Hand-over note: city cleansing contractor, after the depot visit

They clean shopping streets and station forecourts for two councils and can't staff the early shift. They want a driverless, battery-powered sidewalk sweeper that sweeps, returns to its dock, empties itself and charges. They run the machines themselves and pay for every repair. One fitter with hand tools must be able to change worn sweeping parts, and spares should come from trade suppliers. A dead machine must be pushable off the path.

What it must do:
- Clear at least 1.05 m in one pass, right up to walls and kerbs: leaves, grit, cans and bottles up to 75 mm across. Catching a post or kerb must not break anything.
- Carry 50 kg of litter, at least 80 litres, and 25 kg of water against dust.
- Sweep for six hours of light daily litter on one charge. Supply 48 V, draw no more than 2,000 W.
- Travel at 7 km/h or more, climb short 1 in 6 ramps fully loaded, and turn round on a path 3 m wide.
- Fit the depot lift: 1.8 m long, 1.35 m wide, 1.5 m high. Empty mass at most 400 kg.
- Work in rain and dust among pedestrians. Emergency and contact stops to ISO 13849-1, performance level d.

The docks are already ordered. The machine reverses in, litter drops into a bag in a floor pit under its tail, and the charging pads are centred 770 mm above the ground, 150 mm right of the middle.

We expect 300 a year. Build cost should stay near €24,000. The maker is a sheet-metal and light machinery shop; tooling for the whole machine may cost €90,000, and there is no labour for hand-finishing bodywork.

The designer's answer:

I size everything at the brief's limits: 400 kg empty plus 75 kg of litter and water is 475 kg, or 4,660 N. Until I know the balance better, I put half of that, 2,330 N, on the front.

**Sweeping 1.05 m with 2 kW**

Suction alone is the simplest idea. A mouth 1.05 m wide and 30 mm high, at 20 m/s, moves 0.63 m³/s. At 2.5 kPa that is 1.6 kW of air power, or about 3 kW at a half-efficient fan. It loses. Brushes do the lifting, and a 180 W fan only draws dust through a pleated filter.

One full-width roller would run across the wheels and couldn't give way at a kerb. I use a 280 × 600 mm roller between the chassis plates and a 450 mm disc brush ahead on each side. The discs lean 3° outward, so at the ground their centres lie about 375 mm out and their tips 600 mm. The roller throws litter up a shroud and over itself into a hopper at the tail, where the dock wants it.

For the wheels I compare four with car-like steering against three. With 35° of steering on an 850 mm wheelbase, the axle's middle runs at 850/tan 35° = 1,214 mm radius, and the outer brush needs a 4.1 m circle. A single front wheel steering 70° brings that to about 2.7 m. Three wheels also stand on uneven paving without suspension. The price is less sideways stability, and a front wheel that rolls over some litter before the roller reaches it. So that it can't tip, speed must be capped by steering angle, which slows tight turns; the caps and the steepest side slope have to be worked out from its centre of gravity.

**Driving and steering**

A loaded 1 in 6 ramp takes 766 N, plus 93 N at 2% rolling resistance: 859 N. The bought transaxle gives 200 N m peak at 185 mm radius, 1,080 N. Its 26:1 gearing turns the wheels at 115 rpm, 8.0 km/h. One unit with differential, brake and encoder costs less work than two hub drives, and is one spare. The 12 N m brake holds 312 N m at the axle. A sprung lever inside the right door releases it through a Bowden cable. Latched off on that ramp, the brake would let the machine roll away, so the lever has no latch and is held while pushing, which may take a second person at the tail.

Turning the front wheel on the spot takes about 0.8 × 2,330 N × 80 mm/√8 = 53 N m. A 200 W servo with 35:1 gearing and a 60:20 spur pair gives 55 N m rated, 80 peak. The kingpin runs in two taper bearings. A sideways blow of 2,330 N at the ground puts 715 N m on its 40 mm seat: 114 MPa, in S355; fatigue at its 0.8 mm fillet is still to be worked out. The gears are hobbed C45.

**Giving way to bottles, kerbs and posts**

The roller hangs on two 10 mm plate arms on a common cross shaft. An 800 W motor rides on the right arm and drives it by toothed belt at 500 rpm; 14 N m there is 733 W. A self-locking actuator sets the depth, 53 mm up and 39 down. Its lever is at least 77 mm over the whole travel: 116 N m, against at most 52 N m if the whole 24 kg I estimate hung at the roller. Its slotted eye lets the roller ride up over bumps. The front flap is hinged, and a small actuator raises its hem to 86 mm for a bottle.

Each side brush hangs on parallel links, so it keeps its lean while it lifts. Its slotted eye alone would let it ride up 68 mm, where the links, turned outward, reach 352 mm and meet the bumper's lower edge at 348. A stop welded over the upper link ends the rise at 57 mm and the links at 345. Fixed arms would take the whole machine's momentum at the first obstacle, so links and motor hang on an upright post. A coil spring lets the brush tuck in: 80 N on an 89 mm lever is 36 N at the brush, 198 mm ahead. A gas spring resists the outward swing up to about 26 N m. An inductive sensor stops the machine when the lever has swung too far.

**Emptying into a pit**

Because the bag lies in the floor, I need no lifting or tipping bin. The hopper's lower rear and the bottom behind its sloping floor are one gate, hinged at the top. The floor slopes about 31° at its flattest, and a vibration motor shakes damp litter down. Fifty kilograms at the lip, 221 mm ahead of the hinge, push the gate open with 108 N m; the two 1,500 N screw actuators hold at least 2 × 1,500 × 0.109 = 328 N m. Opening takes 136 mm of stroke, 12 s at 11 mm/s. Closing force is limited to 270 N each, about 130 N at the lip when nearly shut, and the seal senses a hand. The hopper is 1.5 mm stainless 304 because wet litter stays against it. The gate holds litter too but is painted steel: it will rust first, so its skin and sides must become 304 too. It unbolts from its arms.

**A frame and skin for 300 a year**

The chassis suits the maker's trade: 5 mm side plates, a 4 mm deck, sawn tubes and bar, all S235, laser cut, bent, welded in a jig and powder coated. If all 4,660 N stood at mid-wheelbase, the two 50 × 30 × 3 rails alone would see 990 N m there, 87 MPa. They stop short of the steering, where side plates and deck carry on.

The tooling money decides the skin. Injection tools for hood and front shell would swallow it, and laid-up glass fibre needs the finishing labour we don't have. Hood, front shell, mast cover, bumper and tank are rotomoulded HDPE, with rounded edges and walls of about 5 mm (4 on the tank). Doors, top cover and lower panels are vacuum-formed ASA with 4° of draft. Bearings, motors, actuators, brushes and locks are bought.

A 48 V, 100 Ah battery slides out of the right door on runners. Its current reaches the drives through a 60 A fuse, isolator and contactor. A 300 W converter feeds the 24 V side. Drives, computer and two boards of our own sit on an aluminium shelf above the battery. Cables drop through split grommets in the deck and hang in loops to the moving arms; the lidar's runs inside the mast. Six-millimetre hoses carry water to a nozzle in the nose of each brush head.

Assembly runs from the welded chassis through guard, hopper, gate, flaps, axle, roller, steering and side brushes to filter box, tank, electronics and looms. The shells come down next, then the filter, bumper and lower panels go on. To change the roller, the fitter removes the left lower panel, the outer arm with its bearing and a five-screw door; the broom slides off its shaft with the rear wheel in place. The filter leaves through the tail after four screws and two wing screws.

**What the brief gets**

The model that follows lacks the 304 gate called for above, and the scanner, larger safety controller, tail contact edge, larger water tank and means of freeing or turning the front wheel by hand called for below; they and the speed caps hold up its release.

- Swept path: met, 1,200 mm, with the leaning side brushes pressed about 9 mm onto the paving. Their tips stand about 140 mm outside the body, so they reach walls and kerbs.
- Lift: met, about 1,630 × 1,200 × 1,340 mm with the brushes in their working place, within 1,800 × 1,350 × 1,500.
- Empty mass: met by estimate, 320 to 345 kg; to be weighed.
- Litter: 50 kg met, 108 N m on a gate held with 328. Filled level with the floor's front edge, the hopper holds about 82 litres, barely above the 80; how evenly the roller fills it is to be tested.
- Water: not shown. Inside, 212 × 408 × 295 mm less the rounded edges is 25.3 litres. An outlet low in the side would leave about 3 of them, so a pick-up tube reaches from the tank's roof to 3 mm above its floor and leaves 0.2. That gives 25.1 litres, but a wall 0.2 mm thicker takes the spare 0.1, so the tank must grow before its mould is cut, and what it yields is to be measured.
- 48 V: met. 2,000 W: to be tested. The motors' ratings add up to more, so the controls must share out 2,000 W, driving and steering first: 42 A at 48 V, less on a full battery.
- Six hours: to be tested. Ninety per cent of 4.8 kWh allows a mean of 720 W. At an estimated 1,250 W in heavy litter it lasts 3.5 hours.
- 7 km/h: met, 8.0. Turning in 3 m: met, about 2.7.
- 1 in 6 ramp: met on torque for short climbs; wet grip to be tested. Rated torque gives only 324 N, so on long gradients I expect about 5% fully loaded, less with the brushes' drag.
- Bottles: to be tested. The hem is lifted to 86 mm, but its 4 mm rubber sags, so a 75 mm bottle may brush against it. The sag has to be worked out, and the steel strip behind the rubber, which lies under it when lifted, must reach lower if bottles catch.
- Posts and kerbs: to be tested. With a brush pushed up to its stop, the links swing out about 3 mm under the bumper and 2 mm under the lower panel. Moulding tolerances can use that up, so they must be summed and the stop lowered to suit. The stop costs 11 mm of float.
- Dock: pads met, at 770 and 150 mm. The gate opens over the pit but needs about 240 mm free behind the tail, and the contact edge still to come there must stay unpressed while the pads meet; both are to be checked against the dock.
- Stops to level d: not yet met, and to be validated. Buttons, front edge and brush sensors go to a level d controller, but edge and sensors only serve below 0.1 m/s. Slowing from travel speed rests on lidars and computer outside that chain, and the tail has no contact switch. This is the weakest point. It backs off from a bump at 0.1 m/s; all reversing must be held to that. Slowing needs an outdoor level d scanner and a safety controller with more inputs that also monitors speed; the tail needs a contact edge. The scanner's field and stopping distance, a place where the edge clears gate and dock, and the level needed by the gate's seal, which only our own board reads, have to be worked out. All of it adds to the build cost.
- Rain and dust, pushing by hand, one-fitter service: to be tested. Without power the front wheel stays at its angle; a way to free or turn it by hand has to be added.
- Trade spares: not shown. Brushes, bearings and drives are bought units, but their sources are still to be named.
- Cost and tooling: not costed; both have to be priced at 300 a year, against €24,000 and €90,000. The welded sheet frame, low-pressure plastics and bought transaxle serve them.

design.py (build123d, millimetres) builds the pieces and their assembly, and ends with product, the parts list, where each made piece names the folder of its shop programs. Part 1 of 6:

FILE: design.py
"""Autonomous sidewalk sweeper: X forward from the rearmost face, Y to the left, Z up from the ground."""
from functools import cache
from math import acos, asin, atan2, cos, degrees, dist, hypot, pi, radians, sin, tan

from build123d import *


CUT, COMMON = Mode.SUBTRACT, Mode.INTERSECT
RIGHT, LEFT = SIDES = (-1, 1)

# ---- Upper body
WAIST_Z, BELT_Z = 555, 952  # foot of the upper body, and the crease over the doors
HALF_WIDTH = 430  # at the waist
LEAN, UPPER_LEAN = 2, 10  # the flanks lean in, under and over the belt line
TAPER_X, TAPER_END, TAPER = 900, 1520, 36  # the flanks draw in toward the nose
TAIL_BOW, TAIL_CORNER = 30, 60
TAIL_ROWS = ([(540, 62), (620, 42), (720, 16), (840, 10), (BELT_Z, 20)], [(BELT_Z, 20), (1010, 28), (1070, 16), (1120, -4)])  # z, x
ROOF_ROWS = [  # crown x, z; shoulder crease x, z, y
    (-40, 1080, -40, 952, 416), (130, 1089, 130, 972, 412), (300, 1096, 300, 994, 408), (500, 1100, 500, 1015, 404),
    (700, 1099, 700, 1023, 403), (850, 1092, 845, 1019, 403), (985, 1080, 970, 1007, 404), (1110, 1055, 1075, 986, 405),
    (1215, 1012, 1170, 950, 406), (1305, 950, 1252, 892, 405), (1383, 865, 1310, 815, 404), (1438, 760, 1347, 725, 405),
    (1466, 645, 1366, 625, 407), (1474, 520, 1372, 520, 409)]
ROOF_SECTION = [(0, 0), (0.3, 0.02), (0.55, 0.08), (0.72, 0.18), (0.85, 0.38), (0.94, 0.68), (1, 1), (1.05, 1.33)]  # share of the way across, and down to the crease
SHELL_WALL, PANEL_WALL, DOOR_WALL = 5, 4.1, 3.3
SHELL_R = 9  # edges of the rotomouldings
SEAM_X, SEAM_LOW_X, SEAM_JOG_Z, SEAM_R, SEAM_GAP = 696, 662, 960, 14, 3  # between rear hood and front shell
SEAM_LAPS = (25, 14)  # of its seal under hood and shell
FLANGE_Y = 352  # inner edge of the shells' floor flanges
CHEVRON = [(196, 540), (277, 540), (400, 714), (262, 908), (195, 890), (312, 716)]
CHEVRON_FRONT = [(362, 540), (455, 540), (582, 714), (418, 928), (342, 920), (492, 712)]
RELIEF, HOOD_FOOT_R = 4, 16  # the chevrons run out in the hood's rounded foot
CREASE, CREASE_LEAN = ((SEAM_LOW_X, 942), (110, 853)), 3  # the line of the door's top runs on down the hood; over it the flank leans in further
DOOR_X, DOOR_TOP, DOOR_FOOT, DOOR_CURVE_X = 672, 932, 561, 860
DOOR_ARCS = ((800, 17), (335, 70))  # radius and sweep of the quarter round
REBATE, DOOR_GAP, DOOR_LAND, GASKET = 32, 4, 30, 3
DOOR_RIM = 5.5  # over the land, so that the edge seal's bulb runs on over the hinges' feet
FOAM, FOAM_GAP = 2.3, 1.6  # foam gaskets as cut, and the gap that M6 washers keep for them
DOOR_BUFFER_AT, DOOR_BUFFER, BUFFER_BARBS, BARB_HOLE = (629, 572), (50, 12, 8), 30, 6  # an open door lies folded back on it
DRAFT, EDGE_R = 4, 7
HINGE_ZS, LOCK_AT = (650, 850), (1108, 825)
DOOR_LOCK, COVER_LOCK, LOCK_FLATS = (24, 35.5), (12, 18), 18  # length of the body and depth of the cam
CAM_CRANK, CAM_T, CAM_REACH = 1.6, 3, 47
KEEPER_YS, KEEPER_LONG, KEEPER_T = (28, 53, 82), 44, 2  # from the cover's lock: tip, web and heel
LOCK_WASHER = (-0.35, 1.15)  # faces of the lock's sealing washer before it is squeezed
COVER_Z, COVER_X = 1076, 466  # land and front edge of the top cover
COVER_PLAN = [(14, 0, 900), (36, 335, 40), (190, 335, 60), (270, 240, 60), (COVER_X, 240, 30)]
COVER_HINGE_Y, COVER_LOCK_X = 130, 137
COVER_SEAL, FILLER_HOLE = (95, 400, 170), 120  # x from, x to and half width; the tank's neck stands out through the land
VISOR_X, VISOR_LENGTH = 782, 104
VISOR = [(360, 900), (443, 977), (402, 1016), (360, 1016)]  # y, z: the hood of a side camera
FACE_PANEL, FACE_DEPTH = (580, 818, 350), 2  # z from, z to, half width
MAST_X, MAST_TOP, MAST_SIZE, MAST_HOLE = 790, 1286, (164, 136), 104
LIDAR_D, LIDAR_H = 90, 50
LIDAR_HOLE = LIDAR_D + 5
BROW_X, BROW_SIDE, BROW_PLAN = 1408, [(1220, 966), (1360, 954, 250), (1470, 918), (1440, 905), (1220, 735)], [(1200, 222), (1480, 44)]

# ---- Lower body
PANEL_Y, PANEL_RIM_Y, SILL_Z = 438, 386, 120
REAR_X, REAR_R, REAR_TRACK, REAR_WIDE = 466, 185, 790, 110
ARCH_R, FLARE_R, FLARE = 200, 285, 20
BUMPER_X = 1320
BUMPER_END = BUMPER_X + 2
PANEL_TAIL = [(20, 570), (20, 405), (205, 196, 40), (REAR_X - ARCH_R, REAR_R - 4)]
PANEL_FRONT = [(1124, SILL_Z, 12), (1124, 250, 130), (1232, 348, 130), (BUMPER_X - 4, 350), (BUMPER_X - 4, 570)]
BULGE = (872, 40, 440, 480, 16)  # x, z, length, height and rise of the swelling over the roller's drive
GROOVE_Z, GROOVE_FLOOR, GROOVE_DEEP, GROOVE_START = 408, 22, 16, 1040
BUMPER_NOSE, BUMPER_Y, BUMPER_BOW, BUMPER_CORNER, BUMPER_THICK = 1506, 420, 55, 95, 52
BUMPER_CHIN = [(125, 238, 30), (290, 348, 60), (460, 348)]  # y, z
PANEL_SCREWS = [(160, 392), (669, 452), (1281, 455)]
MARKER_AT = (72, 443)
SILL_BUFFERS, SILL_BUFFER, SILL_STAY = [(680, 150), (1104, 146)], 22, 94.5  # the screws draw the panel 1.5 onto these buffers
PANEL_BLANK = [(26, 80), (26, 440, 120), (62, 549, 26), (1500, 549), (1500, 80)]
DECK_T = 4
DECK_Z = WAIST_Z - DECK_T

# ---- Fittings in the shells
STEM_D, STEM_LONG, STEM_HOLE, RIVET_NUT_HOLE = 20, 20, 20.5, 9.1
TAIL_FLAT_X, TAIL_FLAT_Z = 26, 815  # the flat in the tail's middle
REAR_CAMERA_AT, CHARGE_AT, VENT_AT, BAY_FAN_AT = (0, 60), (150, -45), (-195, -25), (116, 60)  # on that flat: x to the right, y up
BAY_FAN_FRAME, BAY_FAN_HOLE, BAY_FAN_PITCH = 148, 116, 124
TAIL_KNEE_Z, TAIL_SLOPE = 720, 15  # under the flat, a sloping one takes the filter's hatch
TAIL_HATCH_Z, TAIL_HATCH, TAIL_WINDOW, TAIL_HATCH_T = 632, (456, 130, 16), (402, 104, 10), 2
FLANK_STOP_AT, RESET_AT, NOSE_STOP_AT, STOP_HOLE = (130, 906), (190, 934), (185, 895), 22.5  # x, z on the left flank; y, z beside the brow
PEGS = {"Camera": (4, [(15, 0)]), "Side camera": (4, [(30, 0)]), "Tail lamp": (4, [(0, 21)]), "Charge contacts": (8, [(-36, 0), (36, 0)])}  # against turning: diameter, places
RANGER, RANGER_PITCH, RANGER_WINDOW = (95, 70, 43), (108, 44), (128, 78, 12)  # the blind-spot lidar looks through a tunnel in the bumper
REAR_RANGERS, FRONT_RANGERS, SIDE_RANGER = [(-230, 65), (230, 65)], [(-158, 0), (158, 0)], (913, 982)
SHELL_SCREW_Y = 371
HOOD_SCREWS = [(x, s * SHELL_SCREW_Y) for x in (140, 270, 632) for s in SIDES]
SHELL_SCREWS = [(x, s * SHELL_SCREW_Y) for x in (720, 1130, 1305) for s in SIDES]
BUMPER_SCREWS = [(BUMPER_Y - BUMPER_THICK / 2, z) for z in (485, 520)]  # y, z: from behind, into the ends
CHIN_SCREWS, CHIN_PAD = [(1476, s * 80) for s in SIDES], (5, 4)  # x, y: from below, through rubber pads, free and squeezed
RISER_AT, RISER_D = (520, 371), 44  # where the rear cables pass the deck
HOOD_FLOOR = [(112, FLANGE_Y, 20), (RISER_AT[0] - 70, FLANGE_Y, 12), (RISER_AT[0] - 50, 406, 12), (RISER_AT[0] + 50, 406, 12), (RISER_AT[0] + 70, FLANGE_Y, 12), (720, FLANGE_Y)]
BRUSH_RISER_AT = (1235, 341)
SHELL_FLOOR = [(640, FLANGE_Y), *[(BRUSH_RISER_AT[0] + x, FLANGE_Y + y, 12) for x, y in ((-50, 0), (-25, 16), (25, 16), (50, 0))], (1345, FLANGE_Y, 40), (1415, 200, 60)]
MAST_SCREWS = [(MAST_X + s * 63, 0) for s in SIDES]
FRONT_CAMERA_Z = 910
HINGE_SCREW_X, HINGE_RIVET_X, HINGE_SCREW_PITCH, HINGE_AXIS, LEAF_T = 20, 18, 56, (-1, 36), 3.2
HINGE_BACKING = (10, 40, 76, 1.5)  # behind the rivets: from and to across the door, length, thickness

# ---- Chassis
PLATE_IN, PLATE_T = 310, 5
PLATE_OUT = PLATE_IN + PLATE_T
CLEARANCE_Z = 100  # under the side plates
TUBE = (30, 50, 3)
RAIL_X, CROSS_XS = (112, 1110), (850, 985)
BULKHEAD_X, DUCT_T, INLET = 704, 3, (280, 437)  # the hopper's inlet is open up to the deck: half width, lip
SHROUD = [(1034, 127), (1034, 226), (736, DECK_Z), (BULKHEAD_X + DUCT_T, DECK_Z)]
BEAM_Z, BEAM_WIDE, BEAM_HIGH = 405, 124, 55
BEAM_DRAIN_D, BEAM_DRAIN_Y = 12, 240  # the channel drains between coil spring and gas spring
DECK_PLAN = [(66, 0, 900), (92, 412, 50), (1150, 412, 900), (1372, 400, 80), (1450, 290, 150), (1474, 0, 900)]
FRONT_RISER_AT, PLATE_GROMMET_AT, PLATE_GROMMET_D = (1245, 255), (668, 290), 40
RISERS = [(x, s * y) for x, y in (RISER_AT, BRUSH_RISER_AT, FRONT_RISER_AT) for s in SIDES]
RISER_BORES = (16, 12)  # the split grommets close on the looms
GAP_Y, DRAIN_XS = 305, (200, 650)  # the deck drains between hopper and side plates
OUTLET_X, OUTLET_Y, OUTLET_SLOT, OUTLET_PITCH, OUTLET_COUNT = 1286, (146, 256), 8, 14, 7  # the bay's cooling air leaves over the steering beam
SHIM = (24, 45, 2)  # hopper and axle go in with this gap on each side, and are packed to suit
SKIRT_X, SKIRT_T, SKIRT_Z = (610, 1122), 4, 116
BROOM_DOOR_X, SKIRT_SCREW_XS = (650, 1150), (668, 1136)  # door and screws come off ahead of the rear tyre
HATCH_AT, HATCH_R, HATCH_LAP = (870, 152), 148, 24  # the roller comes out sideways here
FLAP_SCREW_YS, STRIP_T = (-270, 0, 270), 2
FLAP_PIVOT, FLAP_LIFT, FLAP_LEVER = (1054, 140), 75, (38, -50)  # the front flap swings forward until cans and bottles pass under its hem, 86 up
FLAP_BAR_T, FLAP_EAR_OUT, FLAP_JACK_AT, FLAP_JACK_Y, FLAP_SHUT = 4, 308.5, (1184, 294), 80, 165
STAY = [(PLATE_OUT, DECK_Z), (PLATE_OUT, 466), (410, 466, 10), (410, 536, 10), (400, DECK_Z)]  # y, z
BOSS_D, BOSS_SHORT, BOSS_MEDIUM, BOSS_LONG, BOSS_LIFT = 20, 17, 26, 35, 37
GUARD_D, GUARD_WALL, GUARD_BEND, GUARD_X, GUARD_Y = 25, 3, 50, 1398, 150
GUARD_PATH = [(GUARD_X, GUARD_Y, 400), (GUARD_X, GUARD_Y, 216), (1508, GUARD_Y, 216), (1605, GUARD_Y, 166)]
GUARD_BOLTS = [(GUARD_X, z) for z in (316, 380)]
GUARD_DRAIN_D = 6  # under the middle of the front bar, behind the safety edge
SAFETY_EDGE = (4, 26, 22)  # from and to, outward from the middle of the guard's tube; width
GUSSET_IN, GUSSET_NOSE, GUSSET_PORT = GUARD_Y - GUARD_D / 2 - PLATE_T, 1447, (1412, 490)  # the gussets carry the guard and back the bumper
CHIN_X, CHIN_Z = (1420, 1494), BUMPER_CHIN[0][1] - CHIN_PAD[1]

# ---- Rear axle and wheels
RIM_D, BEAD_D, STUD_CIRCLE, RIM_BOLT_CIRCLE, PILOT_D, TREAD_LUGS = 220, 203, 108, 150, 67, 22
HUB_Y, RIM_DISC = 410, 8
AXLE_TUBE_D, AXLE_BOLTS = 60, [(x, z) for x in (-50, 50) for z in (-25, 40)]
TRACTION_MOTOR_AT = (136, 18)  # from the axle
BRAKE_PIVOT, BRAKE_ARM, BRAKE_STOP_Y, BRAKE_SWING = (179, -203), 105, -244, 10.5  # the brake's hand release, from the axle's middle
RELEASE_AT, RELEASE_PIVOT_Z, RELEASE_SWING = (1085, -180), 42, 45  # its lever, inside the right door
RELEASE_NIPPLE, RELEASE_STOP_Y, BOWDEN_D = (-10, 19), -60, 5
BOWDEN_AT, BOWDEN_HOLE = (REAR_X + BRAKE_PIVOT[0] - BRAKE_ARM, -GAP_Y), 8  # where the cable passes the deck

# ---- Steering
KING_X, FRONT_R, FRONT_WIDE, STEER = 1316, 130, 80, 70
AXLE_HALF, AXLE_SHIM = 50, 1
FORK_IN, FORK_T, CROWN_Z, CROWN_T, CROWN_LONG = AXLE_HALF + AXLE_SHIM, 8, 272, 12, 90
HEAD_Z, HEAD_D, HEAD_BORE = 298, 80, 54
CUP_ZS = (326, 500)  # backs of the cups; both seats lie 37 or more from the welds
LOWER_BEARING, TAPER_BEARING = (40, 68, 19, 19, 14.5), (30, 62, 17.25, 16, 14)  # 32008 X and 30206: bore, outside, width, cone, cup
KING_SPACER, COLLAR_D, COLLAR_FILLET = (38, 3.5, 41), 50, 0.8
MODULE, GEAR_TEETH, PINION_TEETH, GEAR_FACE, BACKLASH = 2, 60, 20, 20, 0.2
GEAR_Z, GEAR_HUB, KING_TOP = CUP_ZS[1] + TAPER_BEARING[2] + KING_SPACER[2], 5, 595
PINION_X = KING_X - MODULE * (GEAR_TEETH + PINION_TEETH) / 2
BRIDGE_X, BRIDGE_HALF, BRIDGE_TOP, BRIDGE_T = (1192, 1386), 76, 608, 5
BRIDGE_END_T = 2
BRIDGE_DOWELS = [(x, BRIDGE_HALF + 22) for x in (1240, 1368)]  # they hold the gears' centre distance
COLLAR_Z = CUP_ZS[0] - LOWER_BEARING[2]
KINGPIN = [(29.8, CROWN_Z), (COLLAR_D, CROWN_Z + CROWN_T), (40.02, COLLAR_Z), (39, COLLAR_Z + 21), (29.98, CUP_ZS[1] - 6), (24.97, GEAR_Z - 2), (17.6, GEAR_Z + 22), (20, GEAR_Z + 25), (0, KING_TOP)]  # diameter, from z
KING_KEY = (8, 7, GEAR_Z + 2, 18)  # DIN 6885: width, height, from, length
HEADSTOCK = [(HEAD_D, HEAD_Z), (0, WAIST_Z)], [(67.96, HEAD_Z), (61, CUP_ZS[0]), (HEAD_BORE, CUP_ZS[0] + 4), (61.96, CUP_ZS[1]), (64, CUP_ZS[1] + TAPER_BEARING[4]), (0, WAIST_Z)]
AXLE_SPACER, MAGNET_POCKET = (27, 3), (6.1, 3)
FRONT_AXLE = [(20.01, -AXLE_HALF), (26, -26), (20.01, 26), (0, AXLE_HALF)]
GEAR = [(42, 0), (MODULE * (GEAR_TEETH + 2), GEAR_HUB), (0, GEAR_HUB + GEAR_FACE)], [(25, 0), (0, GEAR_HUB + GEAR_FACE)]
PINION = [(MODULE * (PINION_TEETH + 2), 0), (30, GEAR_FACE), (0, 34)], [(14, 0), (0, 34)]
KEYWAYS = {14: (5, 9.3), 19: (6, 12.3), 20: (6, 12.8), 25: (8, 15.8)}  # DIN 6885 hubs: width, top from the axis

# ---- Roller
ROLLER_AT, ROLLER_D, ROLLER_LONG, CORE = (870, 141), 280, 600, (90, 70)
PIVOT_AT, ROLLER_SWING = (1082, 200), (11, -14)  # 39 down for hollows and wear, 53 up
ARM_IN, ARM_T, CROSS_SHAFT_D, CROSS_FLATS, END_PLAY, END_WASHER_T = 325, 10, 25, 18.9, 0.6, 3
JOURNAL_D = 24.95  # cross shaft and swing posts are ground to run in pressed 25 bushes
ARM_OUT = ARM_IN + ARM_T
BELT_PITCH, BELT_WIDE, PULLEY_TEETH, BELT_CENTRES, BELT_ANGLE, BELT_Y = 5, 25, (24, 48), 284.4, 59, 385
ROLLER_MOTOR_AT = (ROLLER_AT[0] + BELT_CENTRES * cos(radians(BELT_ANGLE)), ROLLER_AT[1] + BELT_CENTRES * sin(radians(BELT_ANGLE)))
ROLLER_MOTOR_BOLTS, ROLLER_MOTOR_PILOT, FLANGE_UNIT_BOLTS = 84, 50, 90
BELT_TAKE_UP = (-6, 4)  # the motor slides along the belt to fit and to tension it
BELT_GUARD_HIGH, BELT_GUARD_WALL, BELT_GUARD_POSTS = 82.2, 2.7, (95, 200)
ARM_SOCKET = (CROSS_FLATS + 0.1, JOURNAL_D + 0.05)  # a slip fit on the milled flats; the end bolts clamp the arms
ROLLER_SHAFT_D, ROLLER_SHAFT, DRIVE_PIN_Y = 20, (-380, 412), 282  # along its own z, which points to the right
ROLLER_KEY = (6, 6, 376, 28)
ROLLER_HUB = [(CORE[1] - 0.3, 0), (CORE[0], 40), (0, 46)], [(20.1, 0), (0, 46)]
PIVOT_HOUSING = [(40, 0), (0, 20)], [(28, 0), (0, 20)]
ROLLER_JACK = ((889, 358), (1070, 299))  # the lift actuator's fixed and moving pin
IDLER_OUT, IDLER_SLEEVE = ARM_OUT + ARM_T, (25, 2, 41)  # the idler arm lies outside the lift lever

# ---- Side brushes
BRUSH_X, BRUSH_Y, BRUSH_D, BRUSH_TOP, BRUSH_FOOT = 1380, 382, 450, 130, 20
BRUSH_PITCH = 4  # nose down
BRUSH_TILT = 3  # outer edge down: 9 of press lays the leading arc on the ground, from the kerb to the roller's end
CONE_TOP_R, CONE_FOOT, CONE_LIP, CONE_WALL = 108, (160, 78), 7, 3.4
LINK_PIVOTS, LINK, LINK_DOWN, LINK_T = ((1182, 297), (1182, 357)), 250, 24, 8
LINK_SWING = (-12, 13.5)  # 45 down for hollows and wear; 56 up, where the links still swing out under the bumper
LINK_STOP, LINK_STOP_T = 13.7, 10  # a stop over the upper link ends the float here, 57 up
LINK_JACK, BRUSH_JACK_AT, LINK_PIN_HOLE = 210, (1214, 352), 8.2
LINK_IN, BUSH_FLANGE, PIN_WASHER_T, THRUST_T, LINK_SHOULDER = 314, 1, 1.6, 2.4, 12  # 0.6 of end play
BRACKET_OUT = LINK_IN - BUSH_FLANGE - PIN_WASHER_T
CHEEK_IN, CHEEK_T, HEAD_T = LINK_IN + LINK_T + BUSH_FLANGE + PIN_WASHER_T, 8, 4
SWING_AT = (LINK_PIVOTS[0][0], PLATE_OUT + PIVOT_HOUSING[0][0][0] / 2)  # the upright axis about which a brush gives way
SWING, SWING_OUT = 30, 45  # a kerb tucks it 105 inward; a post ahead turns it outward until the bumper is there
SWING_Z, SWING_T, SWING_HOUSING_ZS, SWING_STOP_X = 374, 8, (384, 464), 1148
SWING_POST, CIRCLIP_GROOVE = [(JOURNAL_D, SWING_Z), (0, 492)], (23.9, 486.5, 1.3)  # DIN 471: diameter, from z, width
SPRING_PEG, SPRING_ANGLE, SPRING_LONG, SPRING_Z, SPRING_D, SPRING_WIRE = (-5, -108), -37, 170, 394.3, 20, 2.5  # 36 N at the brush start it inward
SWING_TIP_R = 9  # round the spring's peg: tucked in, the lever clears the raised roller motor
GAS_PEG, GAS_ANGLE, GAS_LONG, GAS_FORK = (-5, -66), 4, 175, 44  # the gas spring is its stop, and yields outward at 26 N m
SENSOR_AT, SENSOR_TRIP, SENSOR_GAP, SENSOR_LONG, SENSOR_TAB_Z = (38, 148), 8, 2, 55, 412  # radius and angle from the post; it loses the lever 8 degrees out and 16 in
HEAD_FLOOR = [(1326, 146), (1494, 146), (1494, 182), (1428, 262)]  # floor and sloping guard of a brush head
BRUSH_HUB = [(40, -22), (100, 0), (40, 8), (0, 13)], [(20, -22), (0, 13)]
BRUSH_BOLTS, BRUSH_MOTOR_BOLTS = 76, 64

# ---- Hopper and dump gate
HOPPER_Y, HOPPER_T, SEAL_GAP, SEAL_SQUEEZE = 297, 1.5, 5, 2
HOPPER_FLOOR = [(305, 105), (375, 231), (BULKHEAD_X - SEAL_GAP, INLET[1] - 12)]  # 31 degrees at the least, so that grit slides out
HOPPER_RIB, HOPPER_RIBS_AT = (25, 3), (150, 300)  # under the floor, from its bend
HOPPER_BACK = [(78, DECK_Z - SEAL_GAP), (14, 440)]
HOPPER_BOLTS, HOPPER_BOSS_D = [(215, 470), (600, 465), (300, 250)], 25
GATE = [(10, 437), (2, 405), (2, 235), (35, 172), (140, 97), (301, 102)]
GATE_Y, GATE_T, GATE_ARM_T, GATE_HINGE, GATE_OPEN = 301, 2, 5, (80, 500), 60
GATE_ARM = [(74, 530, 16), (3, 425, 30), (3, 235, 30), (36, 173, 30), (140, 99, 10), (160, 125, 10), (84, 200, 60), (84, 420, 60), (108, 512, 16)]
GATE_BOLTS = [(20, 388), (28, 335), (71, 298), (18, 275), (32, 219), (72, 170)]
GATE_JACK = ((240, 122), (45, 368))
GATE_PIN = [(15.85, -15), (22, -7), (48, 0), (0, 4)]
GATE_PIN_SCREWS = 34
GATE_LEAD = (194, 299.5, 243.5)  # where the lead leaves the gate's sensing seal
DUMP_JACK, EYE = 305, 19.6  # the dump actuators' shut length; thickness of all actuators' eyes
LIFT_JACK, LIFT_STUD = 145, 14  # the lift actuators, shut: from the rear pin to the rod's shoulder, and the M8 stud on it
FLOAT_FROM, FLOAT, FLOAT_EYE, FLOAT_BUSH = 23, 18, (30, 12), (12, EYE)  # in this slot the roller rides up 41, and a side brush 57, to the stop over its links

# ---- Air and water
BOX_X, BOX_HALF, BOX_TOP, BOX_T = (120, 620), 250, 725, 2
BOX_ENDS = (BOX_X[0] + 4, BOX_X[1] - 4)  # their outer faces
BOX_INSIDE = (BOX_ENDS[0] + DUCT_T, BOX_ENDS[1] - BOX_T)
FILTER, FILTER_RIM, FILTER_Z = (470, 320, 60), 20, 600  # a cassette that slides out through the tail; its ledges squeeze its gasket against the seat
FILTER_GASKET, FILTER_PLAY = (10, 8), (1.5, 1)  # the gasket's free section; play from the handle to the lid, and from the bar to the seat
FILTER_X, FILTER_TOP, FILTER_FRAME = BOX_INSIDE[1] - FILTER[0] / 2, FILTER_Z + FILTER[2], FILTER[2] + SEAL_SQUEEZE - FILTER_GASKET[1]
LEDGE_WIDE, MOUTH_GAP, LID_HALF, LID_LAP = 18, 4, 195, 14
FAN_AT, FAN_BOLTS, FAN_INLET, PIPE_D, PIPE_WALL = (500, 125), 228, 90, 63, 2
GRILLE_SLOT, GRILLE_PITCH = 9, 12
TANK_X, TANK_Y, TANK_TOP, TANK_WALL, NECK_D = (155, 375), (-270, 146), 1028, 4, 76
TANK_STRAP_YS, TANK_OUTLET, OUTLET_HOLE, FILLER_D = (-170, 50), (335, -110), 21, 50
PICKUP_GAP = 3  # between the tank's floor and the mouth of its pick-up tube
PUMP_AT, SHAKER_AT = (540, -165), (440, -30)
NOZZLE_Z, NOZZLE_STEM = 167, 12  # in the nose of each brush head: it wets the paving ahead of the bristles
VENT_SEAL, VENT_GAP = (106, 130, 10), 7  # foam ring between the exhaust's flange and the tail wall
VIBRATOR_AT, VIBRATOR_BOLTS = (225, 130), 100  # under the hopper's floor: from its bend, and y

# ---- Electrics
BATTERY_AT, BATTERY, BATTERY_SCREW_OUT = (875, -25), (280, 470, 205), 32  # wings and fingers turn clear of the case
RUNNER, RUNNER_Y, RUNNER_PITCH = (30, 40, 3), (-306, 256), 150  # higher than the sill: the battery slides out of the right door
BATTERY_Z = WAIST_Z + RUNNER[1]
ISOLATOR_AT = (250, 720)  # y, z on the shelf's front leg, just inside the left door
AERIAL_X, AERIAL_Z, AERIAL_PLATE = 670, 1030, 100  # under the plastic roof
SHELF_X, SHELF_HALF, SHELF_Z, SHELF_T, FOOT = (690, 1156), 290, 815, 4, 30
POST, POST_TOP, POST_PORT_Z, LIDAR_BOLTS, CAP_BOLTS, CAP_D, CAP_T = (60, 40, 3), 1250, 1010, 72, 60, 160, 2
CONTROLLER_AT, CONTROLLER, POWER_BOARD_AT, POWER_BOARD, BOARD_T, SPACER = (805, 185), (170, 180), (995, 35), (80, 110), 1.6, 10
BOARD_AT = {"Controller board": CONTROLLER_AT, "Power board": POWER_BOARD_AT}
SPEAKER_AT, TIE_MOUNT, COLLAR = (1330, -185), (20, 6), 3
POST_PORT_D = 25
MAST_FOOT, MAST_FOOT_T, SAFETY_AT = (735, 845, -150, 45), 10, (790, -86)
SHELF_UNITS = {  # places, body size, screw spacing along x and y
    "Motor drive": ([(800, -230), (1055, -230)], (130, 95, 45), (144, 70)),
    "Computer": ([(890, -25)], (60, 170, 105), (40, 186)),
    "Converter": ([(985, 205)], (70, 110, 36), (0, 126)),
    "Distribution block": ([(1000, -115)], (110, 44, 45), (126, 0)),
    "Fuse holder": ([(1100, 215)], (36, 84, 20), (52, 0)),
    "Isolator": ([], (52, 76, 20), (68, 0)),
    "Safety controller": ([], (110, 88, 45), (50, 102)),
    "Contactor": ([(1100, -40)], (52, 56, 52), (68, 0))}


# ======== Sketches and features that many pieces share


def outline(points, inset=0):
    """A polygon through (x, y) or (x, y, corner radius), drawn in by inset."""
    turn = sum(a[0] * b[1] - b[0] * a[1] for a, b in zip(points, points[1:] + points[:1]))
    with BuildSketch() as shape:
        Polygon(*[p[:2] for p in (points if turn > 0 else points[::-1])], align=None)
        for x, y, radius in (p for p in points if len(p) > 2):
            fillet(shape.vertices().sort_by_distance((x, y, 0))[0], radius)
        if inset:
            offset(amount=-inset)
    return shape.sketch


def both_halves(points, about_x=True):
    """Half an outline, completed by its mirror image."""
    k = 1 if about_x else 0
    return points + [(*p[:k], -p[k], *p[k + 1:]) for p in points[::-1] if p[k]]


def rect(x0, x1, y0, y1, radius=0, inset=0):
    return outline([(*p, radius) if radius else p for p in ((x0, y0), (x1, y0), (x1, y1), (x0, y1))], inset)


def side_plane(y):
    """Sketch x is X and sketch y is Z; extrusions run to the right, toward -Y."""
    return Plane.XZ.offset(-y)


def block(x0, x1, y0, y1, z0, z1, radius=0, mode=Mode.ADD):
    extrude(Plane.XY.offset(z0) * rect(x0, x1, y0, y1, radius), z1 - z0, mode=mode)


def rod(d, start, end, mode=Mode.ADD):
    way = Vector(end) - Vector(start)
    add(Solid.make_cylinder(d / 2, way.length, Plane(start, z_dir=way)), mode=mode)


def disc(d, z0, z1, at=((0, 0),), mode=Mode.ADD):
    add([Solid.make_cylinder(d / 2, z1 - z0, Plane((x, y, z0))) for x, y in at], mode=mode)


def bore(d, z0, z1, at=((0, 0),)):
    disc(d, z0, z1, at, CUT)


def drilled(holes):
    """Cuts holes given as (mouth, direction, diameter, depth)."""
    add([Solid.make_cylinder(d / 2, deep, Plane(at, z_dir=way)) for at, way, d, deep in holes], mode=CUT)


def turned(profile, mode=Mode.ADD):
    """Revolves (radius, z) points about Z."""
    revolve(Plane.XZ * outline(profile), Axis.Z, mode=mode)


def ring(d, count, start=0, centre=(0, 0)):
    return [step(centre, d / 2, start + 360 * k / count) for k in range(count)]


def grid(dx, dy, centre=(0, 0)):
    return sorted({(centre[0] + i * dx / 2, centre[1] + j * dy / 2) for i in SIDES for j in SIDES})


def step(point, length, angle):
    return point[0] + length * cos(radians(angle)), point[1] + length * sin(radians(angle))


def swung(point, centre, angle):
    return step(centre, dist(point, centre), degrees(atan2(point[1] - centre[1], point[0] - centre[0])) + angle)


def slot(d, a, b, t):
    """Cuts a round-ended slot from a to b through a plate."""
    with BuildSketch() as shape:
        SlotCenterPoint([(u + v) / 2 for u, v in zip(a, b)], b, d)
    extrude(shape.sketch, t, mode=CUT)


def swing_slot(d, point, t):
    """Cuts the curved slot in which a point of the roller's arms swings."""
    low, high = (swung(point, PIVOT_AT, angle) for angle in ROLLER_SWING)
    with BuildSketch() as shape:
        SlotArc(Edge.make_three_point_arc(low, point, high), d)
    extrude(shape.sketch, t, both=True, mode=CUT)


def strip(points, t, radius=None):
    """The section of a bent sheet: points lie on one face, and the metal to the left of them."""
    radius = radius or t
    ways = [degrees(atan2(b[1] - a[1], b[0] - a[0])) for a, b in zip(points, points[1:])]
    near, far = [points[0]], [step(points[0], t, ways[0] + 90)]
    for point, before, after in zip(points[1:], ways, ways[1:]):
        turn = (after - before + 180) % 360 - 180
        near.append((*point, radius + t * (turn > 0)))
        far.append((*step(point, t / cos(radians(turn / 2)), before + 90 + turn / 2), radius + t * (turn < 0)))
    return outline(near + [points[-1], step(points[-1], t, ways[-1] + 90)] + far[::-1])


def hat(left, right, foot, low, high, t, radius=None):
    """A bridge with two feet; left and right are its inside faces, high its top."""
    return strip([(left - foot, low), (left, low), (left, high - t), (right, high - t), (right, low), (right + foot, low)], t, radius)


def stepped(steps, lead=0.6, inside=False):
    """The (radius, z) line of (diameter, from z) steps, with a lead-in on every edge that stands out."""
    way, line = -1 if inside else 1, []
    for k, ((d, z0), (after, z1)) in enumerate(zip(steps, steps[1:])):
        r, before = d / 2, steps[k - 1][0]
        line += [(r - way * lead, z0), (r, z0 + lead)] if not before or way * (d - before) > 2 * lead else [(r, z0)]
        line += [(r, z1 - lead), (r - way * lead, z1)] if not after or way * (d - after) > 2 * lead else [(r, z1)]
    return line


def lathed(outside, inside=None):
    turned(stepped(outside) + (stepped(inside, inside=True)[::-1] if inside else [(0, outside[-1][1]), (0, outside[0][1])]))


def hexagon(flats, z0, z1, at=((0, 0),), mode=Mode.ADD):
    for centre in at:
        extrude(Plane.XY.offset(z0) * outline(ring(flats / cos(pi / 6), 6, 0, centre)), z1 - z0, mode=mode)


def keyway(d, z0, z1):
    wide, top = KEYWAYS[d]
    block(0, top, -wide / 2, wide / 2, z0, z1, mode=CUT)


def keyed_shaft(d, z0, z1, key_from, key_to):
    """A bought unit's shaft with its key."""
    wide, top = KEYWAYS[d]
    disc(d - 0.02, z0, z1)
    block(0, top - 0.3, 0.01 - wide / 2, wide / 2 - 0.01, key_from, key_to)


def key_floor(d, key):
    return KEYWAYS[d][1] - 0.3 - key[1]


def key_shape(d, key, mode):
    """A round-ended key in the +x side of a shaft, or its seat."""
    wide, high, start, long = key
    with BuildSketch(Plane.YZ.offset(key_floor(d, key))) as shape:
        with Locations((0, start + long / 2)):
            SlotOverall(long, wide, rotation=90)
    extrude(shape.sketch, high, dir=(1, 0, 0), mode=mode)


def down(d, z, deep, points):
    """Holes from a face at height z."""
    return [((x, y, z), (0, 0, -1), d, deep) for x, y in points]


def up(d, z, deep, points=((0, 0),)):
    return [((x, y, z), (0, 0, 1), d, deep) for x, y in points]


# ======== The skin


def flank_y(z):
    return HALF_WIDTH - (min(z, BELT_Z) - WAIST_Z) * tan(radians(LEAN)) - max(z - BELT_Z, 0) * tan(radians(UPPER_LEAN))


def taper_at(x):
    """How far a flank has drawn in at x, and its angle there in radians."""
    bow = ((TAPER_END - TAPER_X) ** 2 + TAPER ** 2) / (2 * TAPER)
    turn = asin(max(x - TAPER_X, 0) / bow)
    return bow * (1 - cos(turn)), turn


def plan(half, tail, inset):
    """The body from above: a bowed tail, round corners, and flanks that draw in toward the nose."""
    half, tail = half - inset, tail + inset
    with BuildSketch() as shape:
        with BuildLine():
            ThreePointArc((tail + TAIL_BOW, half), (tail, 0), (tail + TAIL_BOW, -half))
            for s in SIDES:
                Line((tail + TAIL_BOW, s * half), (TAPER_X, s * half))
                TangentArc((TAPER_X, s * half), (TAPER_END, s * (half - TAPER)), tangent=(1, 0))
            Line((TAPER_END, TAPER - half), (TAPER_END, half - TAPER))
        make_face()
        fillet(shape.vertices().group_by(Axis.X)[0], TAIL_CORNER - inset)
    return shape.sketch


@cache
def roof(inset):
    """Shoulders, roof and nose as one sheet; with an inset, the sheet that far under it."""
    if inset:
        outer = roof(0)
        down = -inset if outer.normal_at(0.5, 0.5).Z > 0 else inset
        rows = [[outer.position_at(i / 36, j / 36) + outer.normal_at(i / 36, j / 36) * down for j in range(37)] for i in range(37)]
    else:
        section = both_halves(ROOF_SECTION[::-1], about_x=False)
        rows = [[(x + (cx - x) * down, y * across, z + (cz - z) * down) for across, down in section] for x, z, cx, cz, y in ROOF_ROWS]
    return Face.make_surface_from_array_of_points(rows, tol=0.05, max_deg=3)


@cache
def skin(inset):
    """The whole upper body as a solid."""
    with BuildPart() as body:
        for rows in TAIL_ROWS:
            loft([Plane.XY.offset(z) * plan(flank_y(z), x, inset) for z, x in rows])
        add(Solid.extrude(roof(inset), (400, 0, 400)), mode=CUT)
    return body.part.solids().sort_by(SortBy.VOLUME)[-1]


@cache
def on_skin(start, way, sunk=0):
    """The tangent plane where a line from start meets the skin: z points out, x lies level."""
    point, normal = min(skin(0).find_intersection_points(Axis(start, way)), key=lambda hit: (hit[0] - Vector(start)).length)
    across = Vector(0, 0, 1).cross(normal)
    return Plane(point - normal * sunk, across if across.length > 0.1 else Vector(0, 1, 0).cross(normal), normal)


def flank(side, sunk=0):
    """The flat of a flank, or a plane under it: z points out, y up, and x forward on the right, rearward on the left."""
    out = Vector(0, side * cos(radians(LEAN)), sin(radians(LEAN)))
    return Plane(Vector(0, side * flank_y(0), 0) - out * sunk, (-side, 0, 0), out)


def dent(floor, points, inset, high=14, slope=45, radius=0):
    """A pocket with sloping walls, from its floor outward."""
    with BuildSketch() as shape:
        add(outline(points))
        if inset:
            offset(amount=inset * tan(radians(slope / 2)), kind=Kind.INTERSECTION)
    with BuildSketch() as mouth:
        add(shape.sketch)
        offset(amount=(high + inset) / tan(radians(slope)), kind=Kind.INTERSECTION)
    with BuildPart() as pocket:
        loft([Plane.XY.offset(-inset) * shape.sketch, Plane.XY.offset(high) * mouth.sketch], ruled=True)
        if radius:
            fillet(pocket.faces().sort_by(Axis.Z)[0].edges(), radius + inset)
    add(floor * pocket.part, mode=CUT)


def creases(part, edges, least=12):
    """Those of the edges at which two faces meet at an angle."""
    faces = {}
    for face in part.faces():
        for edge in face.edges():
            faces.setdefault(edge, []).append(face)
    return [e for e in edges if len(faces[e]) == 2 and faces[e][0].normal_at(e @ 0.5).get_angle(faces[e][1].normal_at(e @ 0.5)) > least]


def door_outline(inset=0, rear=DOOR_X, foot=DOOR_FOOT, corner=14):
    with BuildSketch() as shape:
        with BuildLine():
            edge = Line((rear + inset, DOOR_TOP - inset), (DOOR_CURVE_X, DOOR_TOP - inset))
            for radius, sweep in DOOR_ARCS:
                edge = JernArc(edge @ 1, edge % 1, radius - inset, -sweep)
            toe = edge @ 1 + (edge % 1) * ((foot + inset - (edge @ 1).Y) / (edge % 1).Y)
            Polyline(edge @ 1, toe, (rear + inset, foot + inset), (rear + inset, DOOR_TOP - inset))
        make_face()
        offset(amount=-corner)
        offset(amount=corner)
    face = shape.sketch.face()
    return face if face.normal_at().Z > 0 else -face


def seam_line(shift):
    return [(SEAM_LOW_X + shift, WAIST_Z - 20), (SEAM_LOW_X + shift, SEAM_JOG_Z - shift, SEAM_R - shift), (SEAM_X + shift, SEAM_JOG_Z - shift, SEAM_R + shift), (SEAM_X + shift, 1120)]


def seam_zone(end):
    """The side view of all that lies between the seam and one end of the body."""
    return outline(seam_line(SEAM_GAP / 2 * (1 if end > SEAM_X else -1)) + [(end, 1120), (end, WAIST_Z - 20)])


TAIL_SEAT = Plane((TAIL_FLAT_X, 0, TAIL_FLAT_Z), (0, -1, 0), (-1, 0, 0))
BROW_SEAT = Plane((BROW_X, 0, FRONT_CAMERA_Z), (0, 1, 0), (1, 0, 0))
HATCH_SEAT = Plane((TAIL_FLAT_X + (TAIL_KNEE_Z - TAIL_HATCH_Z) * tan(radians(TAIL_SLOPE)), 0, TAIL_HATCH_Z), (0, -1, 0), (-1, 0, -tan(radians(TAIL_SLOPE))))
HATCH_SCREWS, BAY_FAN_SCREWS = grid((TAIL_HATCH[0] + TAIL_WINDOW[0]) / 2, 80), grid(BAY_FAN_PITCH, BAY_FAN_PITCH)


def over_crease(side, at=CREASE[0]):
    """The hood's flank over its crease, at a point of the side view."""
    wall = flank(side)
    start, end = (Vector(x, side * flank_y(z), z) for x, z in CREASE)
    out = wall.z_dir.rotate(Axis((0, 0, 0), start - end), side * CREASE_LEAN)
    return Plane(Plane(start, z_dir=out).intersect(Axis((at[0], 0, at[1]), (0, 1, 0))), end - start, out)


def nose_stop_seat():
    return on_skin((1600, *NOSE_STOP_AT), (-1, 0, 0), 2)


def side_ranger_seat(side):
    return on_skin((SIDE_RANGER[0], side * 600, SIDE_RANGER[1]), (0, -side, 0))


def head_lamp_seat(side):
    return on_skin((1312, side * 600, 872), (0, -side, 0), 6)


def tail_lamp_seat(side):
    return on_skin((48, side * 600, 826), (0, -side, 0), 8)


def screen_seat():
    return on_skin((1600, 0, 700), (-1, 0, 0), 10)


def visor_seat(side):
    (y0, z0), (y1, z1) = VISOR[:2]
    return Plane((VISOR_X, side * (y0 + 0.79 * (y1 - y0)), z0 + 0.79 * (z1 - z0)), (1, 0, 0), (0, side * (z1 - z0), y0 - y1))


def pad(wide, high, radius):
    return [(i * wide / 2, j * high / 2, radius) for i, j in ((-1, -1), (1, -1), (1, 1), (-1, 1))]


def mast_seat():
    return on_skin((MAST_X, 0, 1200), (0, 0, -1), 1.5)


@cache
def hood_body(inset):
    """As moulded: closed, and longer than the seam."""
    with BuildPart() as hood:
        add(skin(inset))
        block(-50, SEAM_X + 30 - inset, -500, 500, WAIST_Z + inset, 1200, mode=COMMON)
        land = [(-80, COVER_Z), (COVER_X + 20, COVER_Z, 6), (COVER_X + 130, COVER_Z + 80), (-80, COVER_Z + 80)]
        extrude(Plane.XZ * outline(land, -inset), 500, both=True, mode=CUT)
        split(bisect_by=HATCH_SEAT.offset(-inset), keep=Keep.BOTTOM)
        fillet(hood.faces().sort_by(Axis.Z)[0].edges().sort_by(Axis.X)[:-1], HOOD_FOOT_R - inset)
        eaves = [e for e in hood.edges() if BELT_Z + 5 < e.center().Z and e.center().X < SEAM_X and (e.center().X < 80 or abs(e.center().Y) > 390)]
        fillet(creases(hood.part, eaves), SHELL_R + 2 - inset)
        block(-50, TAIL_FLAT_X + inset, -500, 500, 600, 1008, mode=CUT)
        for s in SIDES:
            for chevron in (CHEVRON, CHEVRON_FRONT):
                dent(flank(s, RELIEF), [(-s * x, z, 26 if (x, z) == chevron[-1] else 5) for x, z in chevron], inset, RELIEF + 1, 25)
            for facet in (tail_lamp_seat(s), over_crease(s)):
                split(bisect_by=facet.offset(-inset), keep=Keep.BOTTOM)
    return hood.part


def face_rim(inset, sunk):
    """Points round the sunken panel in the nose."""
    low, high, half = FACE_PANEL
    line = rect(-half, half, low, high, 50).wire()
    inward = lambda t: line @ t + Vector(0, 0, 1).cross(line % t) * inset
    return [on_skin((1600, inward(k / 72).X, inward(k / 72).Y), (-1, 0, 0)).offset(-sunk).origin for k in range(72)]

@cache
def shell_body(inset):
    """As moulded: closed, and longer than the seam."""
    with BuildPart() as rebate:
        extrude(flank(RIGHT, REBATE + inset) * door_outline(-DOOR_GAP - inset, 600, 500), 70, taper=-DRAFT)
        fillet(rebate.faces().sort_by(Axis.Y)[-1].edges(), 3 + inset)
    with BuildPart() as visor:
        extrude(Plane.YZ.offset(VISOR_X) * outline(VISOR, inset), 200, both=True)
        tip, half = VISOR[1][0], VISOR_LENGTH / 2
        ends = [(VISOR_X - half - 54, tip - 90), (VISOR_X + half + 54, tip - 90), (VISOR_X + half - 6, tip + 10), (VISOR_X - half + 6, tip + 10)]
        extrude(outline(ends, inset), 1200, mode=COMMON)
        fillet([e for e in visor.edges() if e.center().Y > VISOR[0][0] + 10], SHELL_R - inset)
        split(bisect_by=Plane.XY.offset(BELT_Z - 3))
    with BuildPart() as brow:  # carries the front camera
        extrude(Plane.XZ * outline(BROW_SIDE, inset), 300, both=True)
        extrude(outline(both_halves(BROW_PLAN), inset), 1100, mode=COMMON)
        split(bisect_by=BROW_SEAT.offset(-inset), keep=Keep.BOTTOM)
        fillet(creases(brow.part, [e for e in brow.edges() if e.bounding_box().size.X > 1]), 22 - inset)
        fillet(brow.faces().sort_by(Axis.X)[-1].edges(), SHELL_R - inset)
    with BuildPart() as face_panel:
        rims = [face_rim(0, inset - 1.5), face_rim(16, inset + FACE_DEPTH + 1.5)]
        rims = [[(1600, p.Y, p.Z) for p in rims[0]], *rims, [(1250, p.Y, p.Z) for p in rims[1]]]
        add(Solid.make_loft([Wire(Edge.make_spline(rim, periodic=True, parameters=list(range(len(rim) + 1)))) for rim in rims], ruled=True))
        add(Solid.extrude(roof(inset + FACE_DEPTH), (400, 0, 400)), mode=COMMON)
    with BuildPart() as shell:
        add(skin(inset))
        block(SEAM_LOW_X - 30 + inset, 1600, -500, 500, WAIST_Z + inset, 1200, mode=COMMON)
        add([rebate.part, rebate.part.mirror(Plane.XZ)], mode=CUT)
        fillet(creases(shell.part, [e for e in shell.edges() if e.center().X > SEAM_LOW_X and e.center().Z > WAIST_Z + 8], 70), SHELL_R - inset)
        fillet([e for e in shell.faces().sort_by(Axis.Z)[0].edges() if e.center().X > SEAM_LOW_X], SHELL_R - 0.5 - inset)
        add(brow.part)
        fillet(creases(shell.part, [e for e in shell.edges() if e.center().X > 1250 and abs(e.center().Y) < 250 and e.center().Z > 700]), 8 + inset)
        add([visor.part, visor.part.mirror(Plane.XZ)])
        roots = [e for e in shell.edges() if 60 < abs(e.center().X - VISOR_X) < 100 and 395 < abs(e.center().Y) < 418 and BELT_Z + 3 < e.center().Z < VISOR[2][1]]
        fillet(creases(shell.part, [e for e in roots if e.bounding_box().size.X < 60], 30), 2 + inset)
        add(face_panel.part, mode=CUT)
        for s in SIDES:
            dent(head_lamp_seat(s), pad(136, 42, 12), inset, 10, 35)
        dent(screen_seat(), pad(370, 106, 12), inset, 12, 35)
        dent(nose_stop_seat(), pad(42, 42, 16), inset, 5, 25)
        split(bisect_by=mast_seat().offset(-inset), keep=Keep.BOTTOM)
    return shell.part


@cache
def mast_body(inset):
    long, wide = MAST_SIZE
    with BuildPart() as mast:
        extrude(Plane((MAST_X, 0, 1070)) * outline(pad(long + 2, wide + 2, 34), inset), MAST_TOP - 1070 - inset, taper=1)
        split(bisect_by=mast_seat().offset(FOAM_GAP + inset))
        fillet(mast.faces().sort_by(Axis.Z)[-1].edges(), 18 - inset)
        fillet(mast.faces().sort_by(Axis.Z)[0].edges(), 7 - inset)
    return mast.part


def panel_outline():
    with BuildSketch() as shape:
        add(outline(PANEL_TAIL + [(REAR_X, REAR_R - 4), (REAR_X, SILL_Z)] + PANEL_FRONT))
        with Locations((REAR_X, REAR_R)):
            Circle(ARCH_R + 1, mode=CUT)
    return shape.sketch


@cache
def panel_body(inset):
    """The right lower flank as a solid, before it is trimmed."""
    face = PANEL_Y - inset
    with BuildPart() as flare:
        lip = [(120, PANEL_Y - 30), (ARCH_R - 50, PANEL_Y - 20), (ARCH_R + 8, PANEL_Y + FLARE + 3, 24), (FLARE_R + 60, PANEL_Y - 16), (FLARE_R + 60, PANEL_Y - 40), (120, PANEL_Y - 40)]
        revolve(Plane.XZ * outline(lip, inset), Axis.Z)
    with BuildPart() as bulge:
        x, z, long, high, rise = BULGE
        extrude(side_plane(7 - face) * rect(x - long / 2, x + long / 2, z - high / 2, z + high / 2, 110), rise + 7, taper=73)
        fillet(bulge.faces().sort_by(Axis.Y)[0].edges(), 80 - inset)
    with BuildPart() as panel:
        extrude(side_plane(10 - PANEL_RIM_Y) * outline(PANEL_BLANK, inset), 80, taper=DRAFT)
        extrude(plan(PANEL_Y, -200, inset), 600, dir=(0, 0, 1), mode=COMMON)
        rim = [e for f in panel.faces() if f.normal_at().Y < -0.9 for e in f.edges()]
        fillet([e for e in rim if e.center().Z > 500 or e.center().X < 100], 12 - inset)
        add([side_plane(0).location * Pos(REAR_X, REAR_R) * flare.part, bulge.part])
        start, end = Vector(GROOVE_START, 1 - PANEL_Y, GROOVE_Z), Vector(BUMPER_X, GROOVE_DEEP - BUMPER_Y, GROOVE_Z)
        dent(Plane(start, end - start, (end - start).cross(Vector(0, 0, 1))), pad(800, GROOVE_FLOOR, 8), inset, 30, radius=10)
        block(0, BUMPER_X + 30, -500, 0, SILL_Z - 25, 600, mode=COMMON)
    return panel.part


def bumper_plan(inset, rear):
    with BuildSketch() as shape:
        with BuildLine():
            corner = BUMPER_NOSE - BUMPER_BOW - inset
            ThreePointArc((corner, inset - BUMPER_Y), (BUMPER_NOSE - inset, 0), (corner, BUMPER_Y - inset))
            Polyline((corner, BUMPER_Y - inset), (rear, BUMPER_Y - inset), (rear, inset - BUMPER_Y), (corner, inset - BUMPER_Y))
        make_face()
        fillet(shape.vertices().group_by(Axis.X)[-1], BUMPER_CORNER - inset)
    return shape.sketch


@cache
def bumper_body(inset):
    y, half = BUMPER_Y, GROOVE_FLOOR / 2
    groove = [(y, GROOVE_Z - half - GROOVE_DEEP, 10), (y - GROOVE_DEEP, GROOVE_Z - half, 4), (y - GROOVE_DEEP, GROOVE_Z + half, 4), (y, GROOVE_Z + half + GROOVE_DEEP, 10)]
    section = [(y - BUMPER_THICK, 200), (y, 200), *groove, (y, DECK_Z, 18), (y - BUMPER_THICK, DECK_Z, SHELL_R + 1)]
    with BuildPart() as bumper:
        rear = BUMPER_END + inset
        sweep(Plane.YZ.offset(rear) * outline(section, inset), Wire(bumper_plan(0, rear).edges().sort_by(Axis.X)[1:]))
        extrude(Plane.YZ.offset(1200) * outline(both_halves(BUMPER_CHIN + [(460, 600)], about_x=False), inset), 400, mode=COMMON)
        fillet(creases(bumper.part, [e for e in bumper.edges() if e.center().X > rear + 1]), SHELL_R + 1 - inset)
        fillet(bumper.edges().group_by(Axis.X)[0], SHELL_R - 1 - inset)
        extrude(Plane.YZ.offset(BUMPER_NOSE - BUMPER_THICK / 2) * Pos(0, GROOVE_Z) * outline(pad(*RANGER_WINDOW), -inset), BUMPER_THICK, both=True, taper=-DRAFT, mode=CUT)
        tunnel = [e for e in bumper.edges() if abs(e.center().Z - GROOVE_Z) < RANGER_WINDOW[1] and abs(e.center().Y) < 0.6 * RANGER_WINDOW[0]]
        fillet(creases(bumper.part, tunnel), EDGE_R - inset)
    return bumper.part


@cache
def door_body(inset):
    """The right door, lying on its rebate's land."""
    with BuildPart() as door:
        extrude(Plane.XY.offset(GASKET - 8) * door_outline(inset - 1, corner=16 - inset), 50, taper=DRAFT)
        bow = Plane((0, 500, REBATE - HALF_WIDTH), (1, 0, 0), (0, 1, 0))
        extrude(bow * plan(HALF_WIDTH, 0, inset), 500, dir=(0, 1, 0), mode=COMMON)
        fillet([e for f in door.faces() if f.normal_at().Z > 0.9 for e in f.edges() if e.bounding_box().size.X > 0.01 or e.center().X < TAPER_X - 1], EDGE_R - inset)
    return door.part


@cache
def cover_body(inset):
    with BuildPart() as cover:
        extrude(Plane.XY.offset(GASKET - 8) * outline(both_halves(COVER_PLAN[::-1]), inset - 1), REBATE + 8 - GASKET - inset, taper=DRAFT)
        fillet(cover.faces().sort_by(Axis.Z)[-1].edges(), EDGE_R - inset)
    return cover.part


def through(seat, d, at=(0, 0), wall=SHELL_WALL):
    """A hole through the wall under a seat."""
    return tuple(seat.from_local_coords((*at, 2))), tuple(-seat.z_dir), d, wall + 6


def pegged(name, seat, d=STEM_HOLE, at=(0, 0)):
    """The holes for a fitting's stem and for its pegs."""
    peg, places = PEGS[name]
    return [through(seat, d, at)] + [through(seat, peg + 0.2, (at[0] + x, at[1] + y)) for x, y in places]


def lock_hole():
    """The double-D cut-out of a quarter-turn lock."""
    with BuildSketch() as shape:
        Circle(STEM_HOLE / 2)
        Rectangle(STEM_HOLE + 2, LOCK_FLATS + 0.5, mode=COMMON)
        fillet(shape.vertices().filter_by(lambda v: abs(v.Y) > 1), 4)
    return shape.sketch


def door_hinge_seats(side):
    """On the rebate's land at the door's rear edge, x toward the door."""
    land = flank(side, REBATE)
    return [Plane(land.from_local_coords((-side * DOOR_X, z, 0)), (1, 0, 0), land.z_dir) for z in HINGE_ZS]


COVER_HINGE_SEATS = [Plane((COVER_X, s * COVER_HINGE_Y, COVER_Z), (-1, 0, 0), (0, 0, 1)) for s in SIDES]
KEEPER_SEAT, KEEPER_SCREWS = Plane((COVER_LOCK_X, 0, COVER_Z)), grid(KEEPER_LONG - 20, 0, (0, KEEPER_YS[2] - 11))
HINGE_SPIGOT = (6, 4.5)  # threaded spigots stand in the wall and keep the screws from crushing it
HINGE_SCREWS, HINGE_RIVETS = (grid(0, HINGE_SCREW_PITCH, (x, 0)) for x in (HINGE_SCREW_X, HINGE_RIVET_X))


def door_buffer_seat(side):
    wall = flank(side)
    return Plane(wall.from_local_coords((-side * DOOR_BUFFER_AT[0], DOOR_BUFFER_AT[1], 0)), wall.x_dir, wall.z_dir)


def hood_holes():
    holes = [((x, y, WAIST_Z), (0, 0, 1), RIVET_NUT_HOLE, 10) for x, y in HOOD_SCREWS]
    holes += [hole for s in SIDES for hole in pegged("Tail lamp", tail_lamp_seat(s))]
    holes += pegged("Camera", TAIL_SEAT, at=REAR_CAMERA_AT) + pegged("Charge contacts", TAIL_SEAT, at=CHARGE_AT)
    holes += [through(TAIL_SEAT, STEM_HOLE, at) for at in REAR_RANGERS] + [through(TAIL_SEAT, 4.5, at) for at in moved(BAY_FAN_SCREWS, BAY_FAN_AT)]
    holes += [through(over_crease(LEFT, FLANK_STOP_AT), STOP_HOLE), through(over_crease(LEFT, RESET_AT), STEM_HOLE)]
    holes += [through(HATCH_SEAT, RIVET_NUT_HOLE, at) for at in HATCH_SCREWS] + [through(KEEPER_SEAT, 6.6, at) for at in KEEPER_SCREWS]
    holes += [through(TAIL_SEAT, 11.5, at, SHELL_WALL + 6) for at in [VENT_AT] + [p for k in (1, 2, 3) for p in ring(30 * k, 6 * k, 0, VENT_AT)]]
    holes += [through(door_buffer_seat(s), BARB_HOLE, at) for s in SIDES for at in grid(BUFFER_BARBS, 0)]
    return holes + [through(seat, HINGE_SPIGOT[0] + 0.5, at) for seat in COVER_HINGE_SEATS for at in HINGE_SCREWS]


def cover_seal_line(inset):
    return rect(*COVER_SEAL[:2], -COVER_SEAL[2], COVER_SEAL[2], 30, inset)


def door_window(inset=0):
    return door_outline(DOOR_LAND + inset, DOOR_X + 20, corner=20 - inset)


def make_rear_hood():
    with BuildPart() as hood:
        add(hood_body(0))
        add(hood_body(SHELL_WALL), mode=CUT)
        extrude(Plane.XY.offset(WAIST_Z) * outline(both_halves(HOOD_FLOOR)), 8, both=True, mode=CUT)
        extrude(Plane.XZ * seam_zone(-50), 500, both=True, mode=COMMON)
        bore(FILLER_HOLE, COVER_Z - 8, COVER_Z, [NECK_AT])
        extrude(HATCH_SEAT * outline(pad(*TAIL_WINDOW)), 8, both=True, mode=CUT)
        drilled(hood_holes() + [through(TAIL_SEAT, BAY_FAN_HOLE, BAY_FAN_AT)])
    return hood.part


def mast_screw_seats():
    seat = mast_seat()
    return [Plane(seat.from_local_coords((x - MAST_X, y, 0)), seat.x_dir, seat.z_dir) for x, y in MAST_SCREWS]


def shell_holes():
    holes = [((x, y, WAIST_Z), (0, 0, 1), RIVET_NUT_HOLE, 10) for x, y in SHELL_SCREWS]
    for s in SIDES:
        holes += [through(head_lamp_seat(s), STEM_HOLE), through(side_ranger_seat(s), STEM_HOLE)] + pegged("Side camera", visor_seat(s), 10.5)
        holes += [through(seat, HINGE_SPIGOT[0] + 0.5, at) for seat in door_hinge_seats(s) for at in HINGE_SCREWS]
    holes += [through(screen_seat(), STEM_HOLE, at) for at in [(0, 0)] + FRONT_RANGERS]
    holes += [through(seat, 6.6) for seat in mast_screw_seats()]
    return holes + pegged("Camera", BROW_SEAT) + [through(nose_stop_seat(), STOP_HOLE)]


def make_front_shell():
    with BuildPart() as window:
        extrude(flank(RIGHT, REBATE) * door_window(), 8, both=True)
    with BuildPart() as shell:
        add(shell_body(0))
        add(shell_body(SHELL_WALL), mode=CUT)
        extrude(Plane.XY.offset(WAIST_Z) * outline(both_halves(SHELL_FLOOR)), 8, both=True, mode=CUT)
        extrude(Plane.XZ * seam_zone(1600), 500, both=True, mode=COMMON)
        add([window.part, window.part.mirror(Plane.XZ)], mode=CUT)
        bore(MAST_HOLE, 1070, 1110, [(MAST_X, 0)])
        drilled(shell_holes())
    return shell.part


def door_holes(side):
    top = Plane.XY.offset(REBATE)
    return [through(top, 4.2, (-side * (DOOR_X + x), z + y)) for z in HINGE_ZS for x, y in HINGE_RIVETS]


def door_lock_seat(side):
    """In the door's own coordinates."""
    drop, turn = taper_at(LOCK_AT[0])
    return Plane((-side * LOCK_AT[0], LOCK_AT[1], REBATE - drop), (0, 1, 0), (-side * sin(turn), 0, cos(turn)))


def make_right_door():
    with BuildPart() as door:
        add(door_body(0))
        add(door_body(DOOR_WALL), mode=CUT)
        split(bisect_by=Plane.XY.offset(DOOR_RIM))
        drilled(door_holes(RIGHT))
        extrude(door_lock_seat(RIGHT) * lock_hole(), 6, both=True, mode=CUT)
    return door.part


def make_left_door():
    with BuildPart() as door:
        mirror(make_right_door(), Plane.YZ)
    return door.part


COVER_LOCK_SEAT = Plane((COVER_LOCK_X, 0, REBATE), (0, 1, 0), (0, 0, 1))


def cover_holes():
    top = Plane.XY.offset(REBATE)
    return [through(top, 4.2, (COVER_X - x, s * COVER_HINGE_Y + y)) for s in SIDES for x, y in HINGE_RIVETS]


def make_top_cover():
    with BuildPart() as cover:
        add(cover_body(0))
        add(cover_body(DOOR_WALL), mode=CUT)
        split(bisect_by=Plane.XY.offset(GASKET))
        drilled(cover_holes())
        extrude(COVER_LOCK_SEAT * lock_hole(), 6, both=True, mode=CUT)
    return cover.part


def make_hinge_backing():
    near, far, long, t = HINGE_BACKING
    with BuildPart() as plate:
        block(near, far, -long / 2, long / 2, 0, t, 4)
        bore(4.2, 0, t, HINGE_RIVETS)
    return plate.part
